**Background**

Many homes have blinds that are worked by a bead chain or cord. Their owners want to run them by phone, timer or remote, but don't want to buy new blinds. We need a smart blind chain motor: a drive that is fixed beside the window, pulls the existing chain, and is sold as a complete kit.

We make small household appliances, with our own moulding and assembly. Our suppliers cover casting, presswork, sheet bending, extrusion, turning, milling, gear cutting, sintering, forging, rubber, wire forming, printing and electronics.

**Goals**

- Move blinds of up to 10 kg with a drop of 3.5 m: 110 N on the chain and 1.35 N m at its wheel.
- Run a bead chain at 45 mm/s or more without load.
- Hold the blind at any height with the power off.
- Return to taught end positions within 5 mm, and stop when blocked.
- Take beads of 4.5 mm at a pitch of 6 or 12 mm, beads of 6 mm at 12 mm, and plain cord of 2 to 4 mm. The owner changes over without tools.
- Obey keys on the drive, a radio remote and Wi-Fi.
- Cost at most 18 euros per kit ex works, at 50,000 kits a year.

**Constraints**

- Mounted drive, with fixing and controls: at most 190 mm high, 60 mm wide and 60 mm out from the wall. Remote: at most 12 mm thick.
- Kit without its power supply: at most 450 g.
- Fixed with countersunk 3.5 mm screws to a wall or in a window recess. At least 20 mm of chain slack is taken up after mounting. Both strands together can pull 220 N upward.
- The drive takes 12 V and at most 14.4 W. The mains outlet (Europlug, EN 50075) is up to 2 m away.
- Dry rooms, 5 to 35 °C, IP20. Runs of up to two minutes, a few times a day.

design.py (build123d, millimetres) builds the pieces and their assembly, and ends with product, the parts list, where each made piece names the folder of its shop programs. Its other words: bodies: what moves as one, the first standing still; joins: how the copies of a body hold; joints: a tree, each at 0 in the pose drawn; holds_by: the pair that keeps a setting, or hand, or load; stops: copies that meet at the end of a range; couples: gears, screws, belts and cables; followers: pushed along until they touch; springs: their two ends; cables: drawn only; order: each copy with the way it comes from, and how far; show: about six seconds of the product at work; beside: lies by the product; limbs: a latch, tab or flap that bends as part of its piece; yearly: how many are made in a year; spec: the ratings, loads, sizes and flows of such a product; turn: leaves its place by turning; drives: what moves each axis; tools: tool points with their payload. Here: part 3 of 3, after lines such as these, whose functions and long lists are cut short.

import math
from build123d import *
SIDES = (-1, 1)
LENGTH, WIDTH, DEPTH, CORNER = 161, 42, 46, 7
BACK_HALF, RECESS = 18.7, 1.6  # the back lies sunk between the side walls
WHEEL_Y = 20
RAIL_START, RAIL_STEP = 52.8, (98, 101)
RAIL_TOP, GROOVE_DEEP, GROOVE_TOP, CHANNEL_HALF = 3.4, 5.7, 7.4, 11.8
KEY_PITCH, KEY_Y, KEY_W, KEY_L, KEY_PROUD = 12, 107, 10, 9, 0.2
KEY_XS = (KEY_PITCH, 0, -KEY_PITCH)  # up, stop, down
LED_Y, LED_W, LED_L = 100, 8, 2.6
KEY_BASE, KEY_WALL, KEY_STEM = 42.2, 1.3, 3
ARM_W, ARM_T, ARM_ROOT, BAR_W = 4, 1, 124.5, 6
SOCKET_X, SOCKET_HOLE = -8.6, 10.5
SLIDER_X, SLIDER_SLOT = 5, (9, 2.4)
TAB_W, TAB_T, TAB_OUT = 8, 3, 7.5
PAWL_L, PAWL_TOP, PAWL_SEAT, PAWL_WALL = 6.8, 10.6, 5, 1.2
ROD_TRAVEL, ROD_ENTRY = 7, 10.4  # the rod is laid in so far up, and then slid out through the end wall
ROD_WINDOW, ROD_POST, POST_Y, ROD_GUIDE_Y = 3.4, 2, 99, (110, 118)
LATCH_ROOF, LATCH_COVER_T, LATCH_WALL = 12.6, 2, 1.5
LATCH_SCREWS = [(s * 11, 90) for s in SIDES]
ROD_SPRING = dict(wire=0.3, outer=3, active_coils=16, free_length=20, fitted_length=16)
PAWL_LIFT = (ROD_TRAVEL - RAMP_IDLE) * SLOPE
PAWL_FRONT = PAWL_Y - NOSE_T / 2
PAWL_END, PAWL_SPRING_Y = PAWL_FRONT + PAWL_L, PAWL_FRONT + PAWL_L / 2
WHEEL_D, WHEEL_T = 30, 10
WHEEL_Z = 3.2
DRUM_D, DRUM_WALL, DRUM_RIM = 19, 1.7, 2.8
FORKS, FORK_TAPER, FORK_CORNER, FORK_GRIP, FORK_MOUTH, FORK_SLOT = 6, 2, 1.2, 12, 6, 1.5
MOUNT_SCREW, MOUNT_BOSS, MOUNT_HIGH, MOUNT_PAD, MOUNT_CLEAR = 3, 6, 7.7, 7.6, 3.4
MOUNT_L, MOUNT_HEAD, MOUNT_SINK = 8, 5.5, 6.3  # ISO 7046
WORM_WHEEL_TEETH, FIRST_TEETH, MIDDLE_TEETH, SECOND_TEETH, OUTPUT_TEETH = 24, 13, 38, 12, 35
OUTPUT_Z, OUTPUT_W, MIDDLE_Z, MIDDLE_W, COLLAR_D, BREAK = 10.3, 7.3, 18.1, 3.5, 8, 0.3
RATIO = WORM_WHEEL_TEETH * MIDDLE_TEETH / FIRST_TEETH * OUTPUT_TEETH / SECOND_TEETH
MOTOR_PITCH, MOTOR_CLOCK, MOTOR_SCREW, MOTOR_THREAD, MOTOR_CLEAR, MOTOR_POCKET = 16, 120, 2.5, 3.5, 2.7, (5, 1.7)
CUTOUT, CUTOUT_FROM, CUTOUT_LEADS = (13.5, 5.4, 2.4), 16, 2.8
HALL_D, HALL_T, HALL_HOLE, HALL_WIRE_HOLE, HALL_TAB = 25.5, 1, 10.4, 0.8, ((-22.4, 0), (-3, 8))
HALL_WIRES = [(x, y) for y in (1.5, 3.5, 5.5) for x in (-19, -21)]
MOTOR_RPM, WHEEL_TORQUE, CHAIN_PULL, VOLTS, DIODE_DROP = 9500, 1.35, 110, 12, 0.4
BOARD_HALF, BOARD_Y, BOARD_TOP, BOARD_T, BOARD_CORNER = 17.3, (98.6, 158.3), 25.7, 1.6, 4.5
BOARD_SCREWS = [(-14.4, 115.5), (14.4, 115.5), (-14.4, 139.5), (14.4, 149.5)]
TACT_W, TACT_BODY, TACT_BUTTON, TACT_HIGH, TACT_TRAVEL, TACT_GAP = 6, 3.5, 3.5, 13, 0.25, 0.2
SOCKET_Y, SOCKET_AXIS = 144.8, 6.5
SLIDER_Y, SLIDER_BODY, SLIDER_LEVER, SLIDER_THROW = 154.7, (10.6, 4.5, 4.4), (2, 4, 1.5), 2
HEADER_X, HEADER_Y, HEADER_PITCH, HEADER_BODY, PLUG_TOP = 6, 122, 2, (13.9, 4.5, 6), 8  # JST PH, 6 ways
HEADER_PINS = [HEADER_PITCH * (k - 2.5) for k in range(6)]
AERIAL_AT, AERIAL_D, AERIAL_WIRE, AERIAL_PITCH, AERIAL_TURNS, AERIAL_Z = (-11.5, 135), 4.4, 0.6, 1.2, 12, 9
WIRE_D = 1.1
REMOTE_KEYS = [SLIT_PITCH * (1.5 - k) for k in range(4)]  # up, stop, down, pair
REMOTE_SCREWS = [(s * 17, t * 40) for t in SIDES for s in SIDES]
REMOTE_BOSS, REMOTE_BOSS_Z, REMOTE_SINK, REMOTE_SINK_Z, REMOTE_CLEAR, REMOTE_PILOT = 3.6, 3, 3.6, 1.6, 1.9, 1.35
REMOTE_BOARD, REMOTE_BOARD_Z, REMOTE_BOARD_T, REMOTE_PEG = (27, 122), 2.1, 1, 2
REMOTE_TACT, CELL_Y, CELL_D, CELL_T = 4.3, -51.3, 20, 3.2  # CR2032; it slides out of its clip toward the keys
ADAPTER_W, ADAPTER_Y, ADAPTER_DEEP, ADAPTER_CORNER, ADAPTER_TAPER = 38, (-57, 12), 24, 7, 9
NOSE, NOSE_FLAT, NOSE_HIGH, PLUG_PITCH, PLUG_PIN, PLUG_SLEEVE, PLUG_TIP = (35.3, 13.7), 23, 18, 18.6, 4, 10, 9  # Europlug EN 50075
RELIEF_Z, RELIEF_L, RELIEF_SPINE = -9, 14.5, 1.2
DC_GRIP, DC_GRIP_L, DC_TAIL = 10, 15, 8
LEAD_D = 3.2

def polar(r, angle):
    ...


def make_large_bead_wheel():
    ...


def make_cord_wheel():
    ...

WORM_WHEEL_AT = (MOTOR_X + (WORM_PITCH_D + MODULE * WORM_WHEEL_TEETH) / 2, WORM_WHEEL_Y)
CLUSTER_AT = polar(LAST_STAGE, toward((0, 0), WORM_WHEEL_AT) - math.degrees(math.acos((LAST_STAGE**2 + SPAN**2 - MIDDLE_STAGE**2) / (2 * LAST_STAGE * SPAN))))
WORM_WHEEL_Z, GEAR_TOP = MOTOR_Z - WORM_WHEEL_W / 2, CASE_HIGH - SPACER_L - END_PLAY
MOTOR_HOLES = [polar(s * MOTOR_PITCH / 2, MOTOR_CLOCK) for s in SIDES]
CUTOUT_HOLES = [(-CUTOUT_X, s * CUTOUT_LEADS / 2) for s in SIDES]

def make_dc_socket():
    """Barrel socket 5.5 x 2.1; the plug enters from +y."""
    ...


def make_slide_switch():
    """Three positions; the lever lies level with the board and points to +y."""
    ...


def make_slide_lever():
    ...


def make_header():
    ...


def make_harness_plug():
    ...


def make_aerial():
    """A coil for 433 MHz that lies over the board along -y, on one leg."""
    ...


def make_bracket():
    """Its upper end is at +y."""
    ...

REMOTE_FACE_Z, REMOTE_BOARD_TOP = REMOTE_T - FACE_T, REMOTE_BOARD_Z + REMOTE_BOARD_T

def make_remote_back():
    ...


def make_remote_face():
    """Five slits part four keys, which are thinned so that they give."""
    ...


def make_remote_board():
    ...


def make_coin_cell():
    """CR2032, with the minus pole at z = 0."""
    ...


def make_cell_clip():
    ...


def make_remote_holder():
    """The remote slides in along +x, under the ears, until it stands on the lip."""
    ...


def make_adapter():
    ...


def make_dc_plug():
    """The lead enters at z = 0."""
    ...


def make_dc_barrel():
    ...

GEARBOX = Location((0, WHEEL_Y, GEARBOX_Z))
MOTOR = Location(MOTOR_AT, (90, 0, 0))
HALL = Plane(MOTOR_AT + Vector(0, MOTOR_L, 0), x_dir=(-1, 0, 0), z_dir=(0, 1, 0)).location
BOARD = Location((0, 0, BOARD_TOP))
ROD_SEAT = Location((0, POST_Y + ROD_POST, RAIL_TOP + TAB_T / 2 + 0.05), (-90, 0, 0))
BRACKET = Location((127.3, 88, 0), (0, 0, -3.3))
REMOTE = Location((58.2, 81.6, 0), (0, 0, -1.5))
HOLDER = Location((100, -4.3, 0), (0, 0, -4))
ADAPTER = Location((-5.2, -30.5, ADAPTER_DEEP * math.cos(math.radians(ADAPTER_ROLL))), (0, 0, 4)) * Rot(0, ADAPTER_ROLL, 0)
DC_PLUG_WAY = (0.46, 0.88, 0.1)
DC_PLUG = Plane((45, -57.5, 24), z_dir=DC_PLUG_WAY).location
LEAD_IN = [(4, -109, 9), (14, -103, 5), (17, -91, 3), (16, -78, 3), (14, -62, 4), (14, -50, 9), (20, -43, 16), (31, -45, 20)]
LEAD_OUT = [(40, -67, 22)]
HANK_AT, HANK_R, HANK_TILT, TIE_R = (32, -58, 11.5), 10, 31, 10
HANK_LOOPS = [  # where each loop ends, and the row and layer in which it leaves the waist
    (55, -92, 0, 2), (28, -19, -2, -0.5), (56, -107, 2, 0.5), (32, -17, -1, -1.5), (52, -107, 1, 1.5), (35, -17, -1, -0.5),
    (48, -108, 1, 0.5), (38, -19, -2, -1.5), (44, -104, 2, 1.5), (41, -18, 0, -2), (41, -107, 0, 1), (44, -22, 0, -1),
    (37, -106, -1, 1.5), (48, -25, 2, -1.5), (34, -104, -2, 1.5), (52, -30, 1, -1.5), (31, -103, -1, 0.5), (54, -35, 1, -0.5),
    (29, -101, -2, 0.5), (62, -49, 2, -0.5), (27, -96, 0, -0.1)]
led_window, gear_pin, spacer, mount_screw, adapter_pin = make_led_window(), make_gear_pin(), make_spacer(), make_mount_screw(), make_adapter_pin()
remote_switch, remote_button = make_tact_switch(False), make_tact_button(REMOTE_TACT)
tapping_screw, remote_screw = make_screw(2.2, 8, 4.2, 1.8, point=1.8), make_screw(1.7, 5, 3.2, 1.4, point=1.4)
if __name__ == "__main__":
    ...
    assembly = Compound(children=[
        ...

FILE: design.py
        BOARD * Pos(SOCKET_X, SOCKET_Y) * make_dc_socket(),  # DC socket-1
        BOARD * Pos(SLIDER_X, SLIDER_Y) * make_slide_switch(),  # Slide switch-1
        BOARD * Pos(SLIDER_X, SLIDER_Y) * make_slide_lever(),  # Slide lever-1
        BOARD * Pos(HEADER_X, HEADER_Y) * make_header(),  # Motor header-1
        BOARD * Pos(HEADER_X, HEADER_Y) * make_harness_plug(),  # Harness plug-1
        BOARD * Pos(*AERIAL_AT) * make_aerial(),  # Aerial-1
        *[BOARD * Pos(x, y) * tapping_screw for x, y in BOARD_SCREWS],  # Tapping screw
        *[Location((x, y, LATCH_ROOF + LATCH_COVER_T)) * tapping_screw for x, y in LATCH_SCREWS],  # Tapping screw
        BRACKET * make_bracket(),  # Bracket-1
        HOLDER * make_remote_holder(),  # Remote holder-1
        Location((125.6, -62, WHEEL_T), (180, 0, 44)) * make_large_bead_wheel(),  # Large bead wheel-1
        Location((85.6, -59.8, WHEEL_T), (180, 0, 46)) * make_cord_wheel(),  # Cord wheel-1
        REMOTE * make_remote_back(),  # Remote back-1
        REMOTE * make_remote_face(),  # Remote face-1
        REMOTE * Pos(0, 0, REMOTE_BOARD_Z) * make_remote_board(),  # Remote board-1
        *[REMOTE * Pos(0, y, REMOTE_BOARD_TOP) * remote_switch for y in REMOTE_KEYS],  # Remote switch
        *[REMOTE * Pos(0, y, REMOTE_BOARD_TOP) * remote_button for y in REMOTE_KEYS],  # Remote plunger
        REMOTE * Pos(0, CELL_Y, REMOTE_BOARD_TOP) * make_cell_clip(),  # Cell clip-1
        REMOTE * Pos(0, CELL_Y, REMOTE_BOARD_TOP) * make_coin_cell(),  # Coin cell-1
        *[REMOTE * Location((x, y, REMOTE_SINK_Z), (180, 0, 0)) * remote_screw for x, y in REMOTE_SCREWS],  # Remote screw
        ADAPTER * make_adapter(),  # Adapter-1
        *[ADAPTER * Pos(s * PLUG_PITCH / 2, 0, NOSE_HIGH + PLUG_SLEEVE) * adapter_pin for s in SIDES],  # Adapter pin
        DC_PLUG * make_dc_plug(),  # DC plug-1
        DC_PLUG * Pos(0, 0, DC_TAIL + DC_GRIP_L) * make_dc_barrel(),  # DC barrel-1
    ])


def copies(name, count):
    return [f"{name}-{k + 1}" for k in range(count)]


def spot(place, x=0, y=0, z=0):
    return [round(v, 2) for v in (place * Pos(x, y, z)).position]


def made(name, material, finish, **more):
    return {name: {"folder": name.lower().replace(" ", "_"), "material": material, "finish": finish, **more}}


def bought(name, material, finish, grams, **more):
    return {"bought": name, "material": material, "finish": finish, "grams": grams, **more}


def put(*names, way=(0, 0, 1), travel=60):
    return {"put": list(names), "from": list(way), "travel": travel}


def lead_route():
    """The adapter's lead, 2.3 m long: most of it lies in a hank of upright loops, which a tie holds at its waist."""
    up = Vector(math.sin(math.radians(HANK_TILT)), 0, math.cos(math.radians(HANK_TILT)))
    waist, side = Vector(HANK_AT), Vector(0, 1, 0).cross(up)
    route = [(spot(ADAPTER, 0, ADAPTER_Y[0] - RELIEF_L, RELIEF_Z), (0, -1, 0)), *[(point, None) for point in LEAD_IN]]
    for x, y, row, layer in HANK_LOOPS:
        out = (Vector(x, y, waist.Z) - waist).normalized()
        rise = (up - out * up.dot(out)).normalized() * math.copysign(1, -layer)
        centre = Vector(x, y, waist.Z) - out * HANK_R
        route += [(waist + (side * row + up * layer) * LEAD_D, (0, math.copysign(1, out.Y), 0)),
                  (centre - rise * HANK_R, out), (centre + out * HANK_R, rise), (centre + rise * HANK_R, -out)]
    route += [*[(point, None) for point in LEAD_OUT], (spot(DC_PLUG), DC_PLUG_WAY)]
    return [["frame", *[[round(v, 2) for v in part] for part in step if part is not None]] for step in route]


def harness_route(k):
    """One wire, from its hole in the Hall board's tab, beside the keys, and in an arch down to its place in the plug."""
    high, slant = HARNESS_ARCHES[k % 2]
    plug, start = BOARD * Pos(HEADER_X + HEADER_PINS[k], HEADER_Y, PLUG_TOP) * Rot(0, 0, slant), spot(HALL, *HALL_WIRES[k], HALL_T)
    return [["frame", start, [0, 1, 0]], ["frame", [start[0], HARNESS_TURN, start[2]], [0, 1, 0]],
            ["frame", spot(plug, 0, -HARNESS_BEND, high), spot(Rot(0, 0, slant), y=1)], ["frame", spot(plug), DOWN]]


def tie_route():
    ring = [polar(TIE_R, angle) for angle in range(-20, 341, 45)]
    return [["frame", [round(HANK_AT[0] + x, 1), HANK_AT[1] + k / 4, round(max(HANK_AT[2] + z, 1), 1)]] for k, (x, z) in enumerate([(TIE_R + 7, -7), *ring[1:], (TIE_R + 7, -4)])]


WHITE, UP, DOWN = "#f4f4f4 plastic", [0, 0, 1], [0, 0, -1]
MOTOR_NAME = f"brushed DC motor size 385, shaft 2.3 with two flats, rear shaft, two M2.5 at 16, 12 V 1.4 A, {MOTOR_RPM} rpm free, stall 50 mN m at 4.3 A"
REAR_BEARING_NAME = "ball bearing MR95ZZ, 5 x 9 x 3"
KEY_SWITCH = "tactile switch 6 x 6 x 13, through-hole, 1.6 N"
REMOTE_SWITCH = "tactile switch 6 x 6 x 4.3, surface mount, 1.6 N"
SLIDE_SWITCH = "slide switch SP3T, 3 positions, 10.6 x 4.4, 2 mm travel, lever 4, right angle"
SUPPLY = "white plug-in mains adapter 110-240 V to 12 V, 2 A, 24 W, class II, fused and short-circuit proof, with 2.3 m lead and DC plug 5.5 x 2.1"
BRONZE = "sintered bronze SINT-A50, oil-soaked"
KEY_NAMES = ("up", "stop", "down")
REMOTE_NAMES = (*KEY_NAMES, "pair")
KEY_SWING = math.degrees((TACT_GAP + TACT_TRAVEL) / (ARM_ROOT - KEY_Y))
WHEEL_RPM = MOTOR_RPM * (1 - DIODE_DROP / VOLTS) / RATIO  # without load
WIRE_COLOURS = ("yellow", "green", "blue", "white", "red", "black")
HARNESS_TURN, HARNESS_BEND, HARNESS_ARCHES = 108, 5, ((4.5, 20), (6, 40))  # height and slant of the inner and the outer wires

product = {
    "name": "Wi-Fi drive for the bead chain of a blind",
    "yearly": 50000,
    "pieces": {
        **made("Shell", "ABS", WHITE),
        **made("Front panel", "ABS", WHITE, set=True),
        **made("Key strip", "ABS", WHITE),
        **made("LED window", "PC", "#2a2a2e plastic"),
        **made("Rear cover", "ABS", WHITE),
        **made("Pawl", "acetal (POM)", WHITE),
        **made("Release rod", "acetal (POM)", WHITE),
        **made("Latch cover", "ABS", WHITE),
        **made("Pawl spring", "stainless steel 304", "stainless steel"),
        **made("Rod spring", "stainless steel 304", "stainless steel"),
        **made("Motor pad", "foam", "black rubber"),
        **made("Gear case", "zinc", "zinc"),
        **made("Gear lid", "galvanised steel DX51D", "zinc steel"),
        **made("Motor plate", "galvanised steel DX51D", "zinc steel"),
        **made("Output shaft", "free-cutting steel 11SMnPb30", "steel"),
        **made("Wheel driver", "sintered steel", "blackened steel"),
        **made("Output gear", "sintered steel", "steel"),
        **made("Middle gear", "sintered steel", "steel"),
        **made("First pinion", "case-hardening steel 16MnCr5", "steel"),
        **made("Second pinion", "case-hardening steel 16MnCr5", "steel"),
        **made("Worm wheel", "phosphor bronze", "bronze"),
        **made("Worm", "case-hardening steel 16MnCr5", "steel"),
        **made("Small bead wheel", "PC", "clear"),
        **made("Large bead wheel", "PC", "clear"),
        **made("Cord wheel", "PC", "clear"),
        **made("Hall board", "FR4", "green"),
        **made("Main board", "FR4", "green"),
        **made("Remote board", "FR4", "green"),
        **made("Bracket", "ABS", WHITE),
        **made("Remote holder", "ABS", WHITE),
        **made("Remote back", "ABS", WHITE),
        **made("Remote face", "ABS", WHITE),
        "Case bush": bought("flanged sintered bush 6 x 10 x 6, flange 14 x 2", BRONZE, "bronze", 2.99),
        "Lid bush": bought("flanged sintered bush 4 x 8 x 4, flange 12 x 2", BRONZE, "bronze", 1.82),
        "Gear pin": bought("hardened dowel pin 3 m6 x 20, steel, ISO 8734", "hardened steel, 60 HRC", "steel", 1.1),
        "Spacer": bought("round spacer M3 x 2, bore 3.2, outside 6, nylon", "nylon", "white plastic", 0.05),
        "Front inner ring": {"bought": "BEARING 683"},
        "Front outer ring": {"bought": "BEARING 683"},
        "Rear inner ring": bought(REAR_BEARING_NAME, "bearing steel 100Cr6", "steel", 0.2),
        "Rear outer ring": bought(REAR_BEARING_NAME, "bearing steel 100Cr6", "steel", 0.4),
        "Shim": bought("shim ring 7 x 10 x 0.2, steel", "steel", "steel", 0.06),
        "Motor": bought(MOTOR_NAME, "steel", "zinc steel", 73.7,
                        threads=[{"male": False, "d": MOTOR_SCREW, "pitch": 0.45, "from": [x, y, 0], "to": [x, y, -MOTOR_THREAD]} for x, y in MOTOR_HOLES]),
        "Motor shaft": bought(MOTOR_NAME, "steel", "steel", 1.5),
        "Thermal cut-out": bought("bimetal thermal cut-out 13.5 x 5.4 x 2.4, opens at 75 C and resets itself, 24 V DC 3 A", "PBT", "black plastic", 0.5),
        "Ring magnet": bought("rubber-bonded ferrite ring magnet 16 x 2.2 x 1.5, 14 poles", "ferrite", "dark grey plastic", 1.1),
        "Driver clip": {"bought": "DIN6799 4"},
        # All machine screws have a dry nylon patch: liquid thread locker would crack the ABS. The mount screws, which seat in it, get 0.2 N m.
        "Motor screw": {"bought": "ISO7380 M2.5x4"},
        "Case screw": {"bought": "ISO7045 M2x6"},
        "Mount screw": bought("countersunk screw ISO 7046 M3 x 8, with nylon patch", "steel", "zinc steel", 0.5,
                              threads=[{"male": True, "d": MOUNT_SCREW, "pitch": 0.5, "from": [0, 0, -2], "to": [0, 0, -MOUNT_L]}]),
        "Tapping screw": {"bought": "TAPPING 2.2x8"},
        "Remote screw": {"bought": "TAPPING 1.7x5"},
        "Key switch": bought(KEY_SWITCH, "nylon", "black plastic", 0.3),
        "Key plunger": bought(KEY_SWITCH, "nylon", "black plastic", 0.1),
        "Remote switch": bought(REMOTE_SWITCH, "nylon", "black plastic", 0.2),
        "Remote plunger": bought(REMOTE_SWITCH, "nylon", "black plastic", 0.02),
        "DC socket": bought("DC-005 barrel socket 5.5 x 2.1 with three solder tabs, 24 V 2.5 A", "PBT", "black plastic", 1.65),
        "Slide switch": bought(SLIDE_SWITCH, "steel", "zinc steel", 0.5),
        "Slide lever": bought(SLIDE_SWITCH, "acetal", "black plastic", 0.02),
        "Motor header": bought("header JST PH, 6 ways, 2 A, upright", "nylon", "white plastic", 0.3),
        "Harness plug": bought("plug JST PH, 6 ways, 2 A", "nylon", "white plastic", 0.3),
        "Aerial": bought("coil aerial 433 MHz", "copper", "copper", 0.4),
        "Cell clip": bought("retaining clip for a CR2032 cell, surface mount", "phosphor bronze", "nickel", 1, flexible=True),
        "Coin cell": bought("lithium coin and small cell CR2032, 3 V, 0.22 Ah", "stainless steel", "stainless steel", 3),
        "Adapter": bought(SUPPLY, "PC-ABS V0", WHITE, 60),
        "Adapter pin": bought(SUPPLY, "brass", "nickel", 1),
        "DC plug": bought(SUPPLY, "PVC", WHITE, 3),
        "DC barrel": bought(SUPPLY, "brass", "nickel", 1),
    },
    "bodies": {
        "frame": ["Shell-1"],
        "wheel": ["Output shaft-1", "Output gear-1", "Wheel driver-1", "Driver clip-1", "Small bead wheel-1"],
        "cluster": ["Second pinion-1", "Middle gear-1"],
        "worm wheel": ["First pinion-1", "Worm wheel-1"],
        "rotor": ["Motor shaft-1", "Worm-1", "Front inner ring-1", "Rear inner ring-1", "Ring magnet-1"],
        "pawl": ["Pawl-1"],
        "rod": ["Release rod-1"],
        "lever": ["Slide lever-1"],
        **{f"{name} plunger": [plunger] for name, plunger in zip(KEY_NAMES, copies("Key plunger", 3))},
        **{f"remote {name} plunger": [plunger] for name, plunger in zip(REMOTE_NAMES, copies("Remote plunger", 4))},
    },
    # The chain wheel has no join: its dogs sit in the driver's notches, the rear cover keeps it on, and it is changed by hand.
    # Nor has the driver, which slips on the shaft's flats, or the worm, whose slot slips over those of the motor's shaft.
    "joins": [
        ["Front panel-1", "Shell-1", "snap"], ["Rear cover-1", "Shell-1", "snap"], ["Front panel-1", "Key strip-1", "stake"],
        *[["Front panel-1", window, "stake"] for window in copies("LED window", 3)],
        ["Motor pad-1", "Latch cover-1", "glue"], ["Thermal cut-out-1", "Motor-1", "glue"],
        ["Case bush-1", "Gear case-1", "press"], ["Lid bush-1", "Gear lid-1", "press"],
        *[[pin, "Gear case-1", "press"] for pin in copies("Gear pin", 2)],
        ["Output gear-1", "Output shaft-1", "press"], ["Driver clip-1", "Output shaft-1", "snap"],
        ["Middle gear-1", "Second pinion-1", "press"], ["Worm wheel-1", "First pinion-1", "press"],
        ["Front inner ring-1", "Worm-1", "press"], ["Rear inner ring-1", "Worm-1", "press"],
        ["Ring magnet-1", "Motor shaft-1", "press"], ["Hall board-1", "Motor-1", "solder"],
        *[[part, "Main board-1", "solder"] for part in (*copies("Key switch", 3), "DC socket-1", "Slide switch-1", "Motor header-1", "Aerial-1")],
        ["Harness plug-1", "Motor header-1", "press"],  # a keyed plug, held by its contacts and a friction lock
        *[[part, "Remote board-1", "solder"] for part in (*copies("Remote switch", 4), "Cell clip-1")],
        ["Cell clip-1", "Coin cell-1", "clamp"],
    ],
    "joints": [
        {"name": "wheel", "type": "hinge", "on": "frame", "moves": "wheel", "at": spot(GEARBOX), "axis": UP},
        {"name": "cluster", "type": "hinge", "on": "frame", "moves": "cluster", "at": spot(GEARBOX, *CLUSTER_AT, OUTPUT_Z), "axis": UP},
        {"name": "worm wheel", "type": "hinge", "on": "frame", "moves": "worm wheel", "at": spot(GEARBOX, *WORM_WHEEL_AT, WORM_WHEEL_Z), "axis": UP},
        {"name": "rotor", "type": "hinge", "on": "frame", "moves": "rotor", "at": spot(MOTOR), "axis": [0, 1, 0]},
        {"name": "release", "type": "slide", "on": "frame", "moves": "rod", "at": [0, ROD_GUIDE_Y[0], RAIL_TOP + TAB_T / 2], "axis": [0, -1, 0], "range": [0, ROD_TRAVEL]},
        {"name": "pawl", "type": "slide", "on": "frame", "moves": "pawl", "at": [0, PAWL_SPRING_Y, PAWL_SEAT], "axis": UP, "range": [0, round(PAWL_LIFT, 2)]},
        {"name": "chain side", "type": "slide", "on": "frame", "moves": "lever", "at": spot(BOARD, SLIDER_X, SLIDER_Y, SLIDER_BODY[2] / 2), "axis": [1, 0, 0],
         "range": [-SLIDER_THROW, SLIDER_THROW], "holds_by": ["Slide switch-1", "Slide lever-1"]},
        *[{"name": f"{name} switch", "type": "slide", "on": "frame", "moves": f"{name} plunger", "at": spot(BOARD, x, KEY_Y, TACT_BODY), "axis": DOWN, "range": [0, TACT_TRAVEL]}
          for name, x in zip(KEY_NAMES, KEY_XS)],
        *[{"name": f"remote {name} switch", "type": "slide", "on": "frame", "moves": f"remote {name} plunger", "at": spot(REMOTE, 0, y, REMOTE_BOARD_TOP + TACT_BODY), "axis": DOWN,
           "range": [0, TACT_TRAVEL]} for name, y in zip(REMOTE_NAMES, REMOTE_KEYS)],
    ],
    "limbs": [{"name": f"{name} key", "of": "Key strip-1", "box": [[x - KEY_PITCH / 2 + 0.5, LED_Y, BOARD_TOP], [x + KEY_PITCH / 2 - 0.5, ARM_ROOT, DEPTH + 1]],
               "at": [x, ARM_ROOT, KEY_BASE + ARM_T / 2], "axis": [1, 0, 0], "range": [0, round(KEY_SWING, 2)]} for name, x in zip(KEY_NAMES, KEY_XS)],
    "stops": [{"joint": "release", "at": at, "between": ["Release rod-1", stop]} for at, stop in ((0, "Shell-1"), (ROD_TRAVEL, "Latch cover-1"))],
    "couples": [
        {"follows": "cluster", "drive": "wheel", "ratio": -OUTPUT_TEETH / SECOND_TEETH, "between": ["Second pinion-1", "Output gear-1"]},
        {"follows": "worm wheel", "drive": "cluster", "ratio": -MIDDLE_TEETH / FIRST_TEETH, "between": ["First pinion-1", "Middle gear-1"]},
        {"follows": "rotor", "drive": "worm wheel", "ratio": WORM_WHEEL_TEETH, "between": ["Worm-1", "Worm wheel-1"]},
    ],
    "followers": [
        {"joint": "pawl", "between": ["Pawl-1", "Release rod-1"], "toward": -1},
        *[{"joint": f"{name} switch", "between": [plunger, f"{name} key"], "toward": -1} for name, plunger in zip(KEY_NAMES, copies("Key plunger", 3))],
    ],
    "springs": [
        {"copy": "Pawl spring-1", "from": ["pawl", [0, PAWL_SPRING_Y, PAWL_SEAT]], "to": ["frame", [0, PAWL_SPRING_Y, LATCH_ROOF]]},
        {"copy": "Rod spring-1", "from": ["frame", spot(ROD_SEAT)], "to": ["rod", spot(ROD_SEAT, z=ROD_SPRING["fitted_length"])]},
    ],
    # 15 mN m at 1.4 A, through 205 : 1 at the 44% of a worm that locks, is the rated torque; the peak is at the driver's limit of 2 A; the speed falls under load.
    "drives": [{"joint": "wheel", "by": ["Motor-1", "Motor shaft-1"], "rated": WHEEL_TORQUE, "peak": 2, "speed": round(6 * WHEEL_RPM)}],

    # The payload is the heaviest blind. On the wall it pulls along -y and asks 1.18 N m at the most, before its own roller gears it down.
    "tools": [{"on": "Small bead wheel-1", "at": [FORK_GRIP, WHEEL_Y, WHEEL_Z + WHEEL_T / 2], "payload_kg": 10}],
    # 12 V, 2 A: adapter, lead, DC plug and socket, resettable fuse (2 A, 16 V) and reverse diode; it feeds the H-bridge and the 3.3 V converter.
    # 3.3 V, 0.4 A: step-down converter, turned on by the slide switch; it feeds controller, Wi-Fi module, receiver, LEDs and Hall sensors.
    # Motor, 1.4 A rated and cut back at 2 A: H-bridge DRV8874, which senses its own current, through the red and black wires; its pulse width keeps the supply to 1.2 A.
    # The worm is the brake, with the drag of the brushes and the shorted winding. The thermal cut-out on the can lies in the motor's red lead.
    # The controller ends a move at the taught limits, on excess current or missing pulses, and after two minutes
    # Encoder: two Hall latches under the ring magnet; 3.3 V, ground and two signals run in the four other wires to inputs of the controller.
    # Up, stop and down keys: inputs of the controller; stop brakes the motor, and the slide switch's middle position cuts the drive.
    # Remote, 3 V, 15 mA: CR2032 to its controller and 433 MHz transmitter.
    "cables": [
        *[{"d": WIRE_D, "finish": f"{colour} plastic", "through": harness_route(k)} for k, colour in enumerate(WIRE_COLOURS)],
        *[{"d": WIRE_D, "finish": "red plastic", "through": [["frame", spot(MOTOR, -x, y, -CUTOUT_FROM - CUTOUT[0]), [0, 1, 0]], ["frame", spot(HALL, x, y), [0, 1, 0]]]} for x, y in CUTOUT_HOLES],
        {"d": LEAD_D, "finish": WHITE, "through": lead_route()},
        {"d": 1.4, "finish": WHITE, "through": tie_route()},
    ],
    "order": [
        put("Shell-1"),
        {"put": ["Release rod-1"], "path": [[0, -ROD_ENTRY, 0], [0, 0, 50]]},
        put("Rod spring-1"),
        put("Pawl-1"),
        put("Pawl spring-1"),
        put("Latch cover-1"),
        put("Tapping screw-5", "Tapping screw-6"),
        put("Motor pad-1"),
        {"group": "board", "steps": [
            put("Main board-1"),
            *[put(switch, plunger) for switch, plunger in zip(copies("Key switch", 3), copies("Key plunger", 3))],
            put("Slide switch-1", "Slide lever-1"),
            put("DC socket-1", "Motor header-1", "Aerial-1")]},
        {"put": ["@board"], "path": [[0, -2.4, 0], [0, 0, 40]]},
        put(*copies("Tapping screw", 4)),
        {"group": "worm", "steps": [
            put("Worm-1"),
            put("Front inner ring-1", "Front outer ring-1", way=(0, -1, 0)),
            put("Rear inner ring-1", "Rear outer ring-1", way=(0, 1, 0))]},
        {"group": "motor", "steps": [
            put("Motor-1", "Motor shaft-1"),
            put("Motor plate-1", way=(0, -1, 0)),
            put(*copies("Motor screw", 2), way=(0, -1, 0))]},
        {"group": "output", "steps": [put("Output shaft-1"), put("Output gear-1")]},
        {"group": "worm wheel", "steps": [put("First pinion-1"), put("Worm wheel-1", way=DOWN)]},
        {"group": "cluster", "steps": [put("Second pinion-1"), put("Middle gear-1")]},
        {"group": "lid", "steps": [put("Gear lid-1"), put("Lid bush-1", way=DOWN)]},
        {"group": "gearmotor", "steps": [
            put("Gear case-1"),
            put("Case bush-1"),
            put(*copies("Gear pin", 2)),
            put("@worm", way=(0, 1, 0)),
            put("Shim-1", way=(0, 1, 0)),
            put("@motor", way=(0, 1, 0)),
            put("Case screw-5", "Case screw-6", way=(0, 1, 0)),
            put("@worm wheel"),
            put("@output"),
            put("@cluster"),
            put(*copies("Spacer", 2)),
            put("@lid"),
            put(*copies("Case screw", 4)),
            put("Wheel driver-1", way=DOWN),
            put("Driver clip-1", way=(-1, 0, 0)),
            put("Hall board-1", way=(0, 1, 0)),
            put("Ring magnet-1", way=(0, 1, 0)),
            put("Thermal cut-out-1", way=(1, 0, 0))]},
        put("@gearmotor"),
        put(*copies("Mount screw", 4), way=DOWN),
        put("Harness plug-1"),
        {"group": "front", "steps": [put("Front panel-1"), put(*copies("LED window", 3), way=DOWN), put("Key strip-1", way=DOWN)]},
        put("@front"),
        put("Small bead wheel-1", way=DOWN),
        {"put": ["Rear cover-1"], "turn": {"at": [0, RAIL_START, RECESS], "axis": [1, 0, 0], "angle": 5}, "path": [[0, -2.3, 0], [0, 0, -30]]},
        {"group": "remote board", "steps": [
            put("Remote board-1"),
            *[put(switch, plunger) for switch, plunger in zip(copies("Remote switch", 4), copies("Remote plunger", 4))],
            put("Cell clip-1"),
            put("Coin cell-1", way=spot(Location((0, 0, 0), REMOTE.orientation), y=1), travel=17.2)]},
        {"group": "remote", "steps": [put("Remote back-1"), put("@remote board"), put("Remote face-1"), put(*copies("Remote screw", 4), way=DOWN)]},
        put("@remote"),
        put("Bracket-1", "Remote holder-1", "Large bead wheel-1", "Cord wheel-1"),
        put("Adapter-1", *copies("Adapter pin", 2), "DC plug-1", "DC barrel-1"),
    ],
    "beside": ["Bracket-1", "Remote holder-1", "Large bead wheel-1", "Cord wheel-1", "Adapter-1", *copies("Adapter pin", 2)],
    "show": [
        {"move": {"chain side": SLIDER_THROW}, "seconds": 0.4},
        {"light": True, "seconds": 0.2},
        {"move": {"up key": round(KEY_SWING, 2)}, "seconds": 0.2},
        {"move": {"up key": 0}, "seconds": 0.2},
        {"move": {"wheel": 540}, "seconds": 2, "steady": True},
        {"move": {"down key": round(KEY_SWING, 2)}, "seconds": 0.2},
        {"move": {"down key": 0}, "seconds": 0.2},
        {"move": {"wheel": 0}, "seconds": 2, "steady": True},
        {"move": {"release": ROD_TRAVEL}, "seconds": 0.4},
        {"move": {"release": 0}, "seconds": 0.3},
    ],
    "spec": {
        "grams": 345,
        "volts": VOLTS, "watts": 14.4, "ip": 20,
        "loads": [{"joint": "wheel", "newton_metres": WHEEL_TORQUE},
                  {"on": "Small bead wheel-1", "newtons": CHAIN_PULL, "way": [0, -1, 0], "at": [0, WHEEL_Y + DRUM_D / 2, WHEEL_Z + WHEEL_T / 2]},
                  {"on": "Pawl-1", "newtons": 2 * CHAIN_PULL, "way": [0, 1, 0], "at": [0, PAWL_FRONT, RECESS / 2]}],
    },
}
